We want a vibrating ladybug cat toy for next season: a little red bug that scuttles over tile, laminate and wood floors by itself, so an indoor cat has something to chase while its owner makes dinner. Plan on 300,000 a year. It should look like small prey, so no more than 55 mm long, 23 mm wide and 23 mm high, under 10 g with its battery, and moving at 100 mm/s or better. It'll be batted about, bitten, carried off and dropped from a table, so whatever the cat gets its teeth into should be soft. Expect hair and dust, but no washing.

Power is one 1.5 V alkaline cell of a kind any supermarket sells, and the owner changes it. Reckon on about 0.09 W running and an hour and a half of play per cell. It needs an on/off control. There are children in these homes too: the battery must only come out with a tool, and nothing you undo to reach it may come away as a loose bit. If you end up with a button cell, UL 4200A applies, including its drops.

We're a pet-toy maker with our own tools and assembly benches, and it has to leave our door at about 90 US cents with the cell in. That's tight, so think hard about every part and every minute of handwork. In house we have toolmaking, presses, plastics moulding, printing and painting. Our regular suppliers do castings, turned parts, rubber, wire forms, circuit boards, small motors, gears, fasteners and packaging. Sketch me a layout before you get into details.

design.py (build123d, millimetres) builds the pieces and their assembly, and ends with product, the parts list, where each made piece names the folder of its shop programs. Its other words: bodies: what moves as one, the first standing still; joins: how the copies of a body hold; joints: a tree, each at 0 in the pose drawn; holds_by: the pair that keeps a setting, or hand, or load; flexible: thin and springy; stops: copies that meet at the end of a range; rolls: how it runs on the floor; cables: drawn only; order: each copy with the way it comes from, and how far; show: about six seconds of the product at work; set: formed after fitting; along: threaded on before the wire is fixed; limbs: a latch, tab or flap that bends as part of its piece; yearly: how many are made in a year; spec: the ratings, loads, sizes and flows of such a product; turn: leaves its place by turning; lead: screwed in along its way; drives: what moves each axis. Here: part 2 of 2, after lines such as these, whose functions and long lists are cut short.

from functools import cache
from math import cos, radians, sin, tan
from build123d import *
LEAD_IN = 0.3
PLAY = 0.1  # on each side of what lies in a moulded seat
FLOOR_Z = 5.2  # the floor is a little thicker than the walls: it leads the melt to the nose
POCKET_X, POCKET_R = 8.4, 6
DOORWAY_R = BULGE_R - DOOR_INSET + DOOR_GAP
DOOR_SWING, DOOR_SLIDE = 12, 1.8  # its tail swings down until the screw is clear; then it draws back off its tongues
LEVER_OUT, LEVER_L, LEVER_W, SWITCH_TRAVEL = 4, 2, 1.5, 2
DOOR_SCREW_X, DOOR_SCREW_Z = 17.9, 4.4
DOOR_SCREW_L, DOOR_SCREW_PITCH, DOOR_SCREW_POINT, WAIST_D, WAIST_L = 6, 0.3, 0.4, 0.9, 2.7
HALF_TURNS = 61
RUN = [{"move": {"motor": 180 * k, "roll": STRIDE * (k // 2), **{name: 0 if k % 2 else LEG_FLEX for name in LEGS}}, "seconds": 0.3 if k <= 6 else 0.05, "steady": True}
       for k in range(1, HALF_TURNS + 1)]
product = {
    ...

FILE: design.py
    "order": [
        {"put": ["Tub-1"]},
        {"put": ["Switch body-1", "Switch lever-1"], "from": [0, 0, 1], "travel": 12},
        {"put": ["Plus contact-1"], "from": [0, 0, 1], "travel": 10},  # its barbs keep it in the grooves until the lid shuts it in
        {"put": ["Minus spring-1"], "from": [0, 0, 1], "travel": 6},  # its studs are staked from above
        {"put": ["Motor can-1", "Motor shaft-1", "Weight-1"], "from": [0, 0, 1], "travel": 10},  # then all three joints are soldered, in the open
        {"group": "lid with pad", "steps": [
            {"put": ["Lid-1"]},
            {"put": ["Insert-1"], "from": [0, 0, -1], "travel": 10},
            {"put": ["Motor pad-1"], "from": [0, 0, -1], "travel": 10}]},
        {"put": ["@lid with pad"], "from": [0, 0, 1], "travel": 12},
        {"put": ["Screw-1", "Screw-2", "Screw-3"], "from": [0, 0, 1], "travel": 12},
        {"put": ["Cell-1"], "from": [0, 0, -1], "travel": 12},
        {"put": ["Battery door-1"], "turn": {"at": [POCKET_X - DOORWAY_R + LEAD_IN, 0, FLOOR_Z + PLAY], "axis": [0, 1, 0], "angle": DOOR_SWING},
         "path": [[DOOR_SLIDE, 0, -DOOR_SLIDE * tan(radians(DOOR_SWING))], [0, 0, -8]]},
        # Screwed through the door's land, in which it cuts its own thread, and on into the lid's insert; from then on it stays with the door
        {"put": ["Door screw-1"], "from": [0, 0, -1], "travel": 10, "lead": DOOR_SCREW_PITCH, "at": [DOOR_SCREW_X, 0, DOOR_SCREW_Z]},
        {"put": ["Head-1"], "from": [0, 0, 1], "travel": 10},
        {"put": ["Back-1"], "from": [0, 0, 1], "travel": 22},
    ],
    "rolls": {"along": [-1, 0, 0], "wheels": []},
    "show": [{"move": {"switch": SWITCH_TRAVEL}, "seconds": 0.8}, *RUN, {"move": {"switch": 0, "motor": 180 * (HALF_TURNS + 1)}, "seconds": 0.8}],
    "spec": {"grams": 9, "size": [None, 20, 20], "volts": 1.5, "watts": 0.09, "run_hours": 1.5},
}
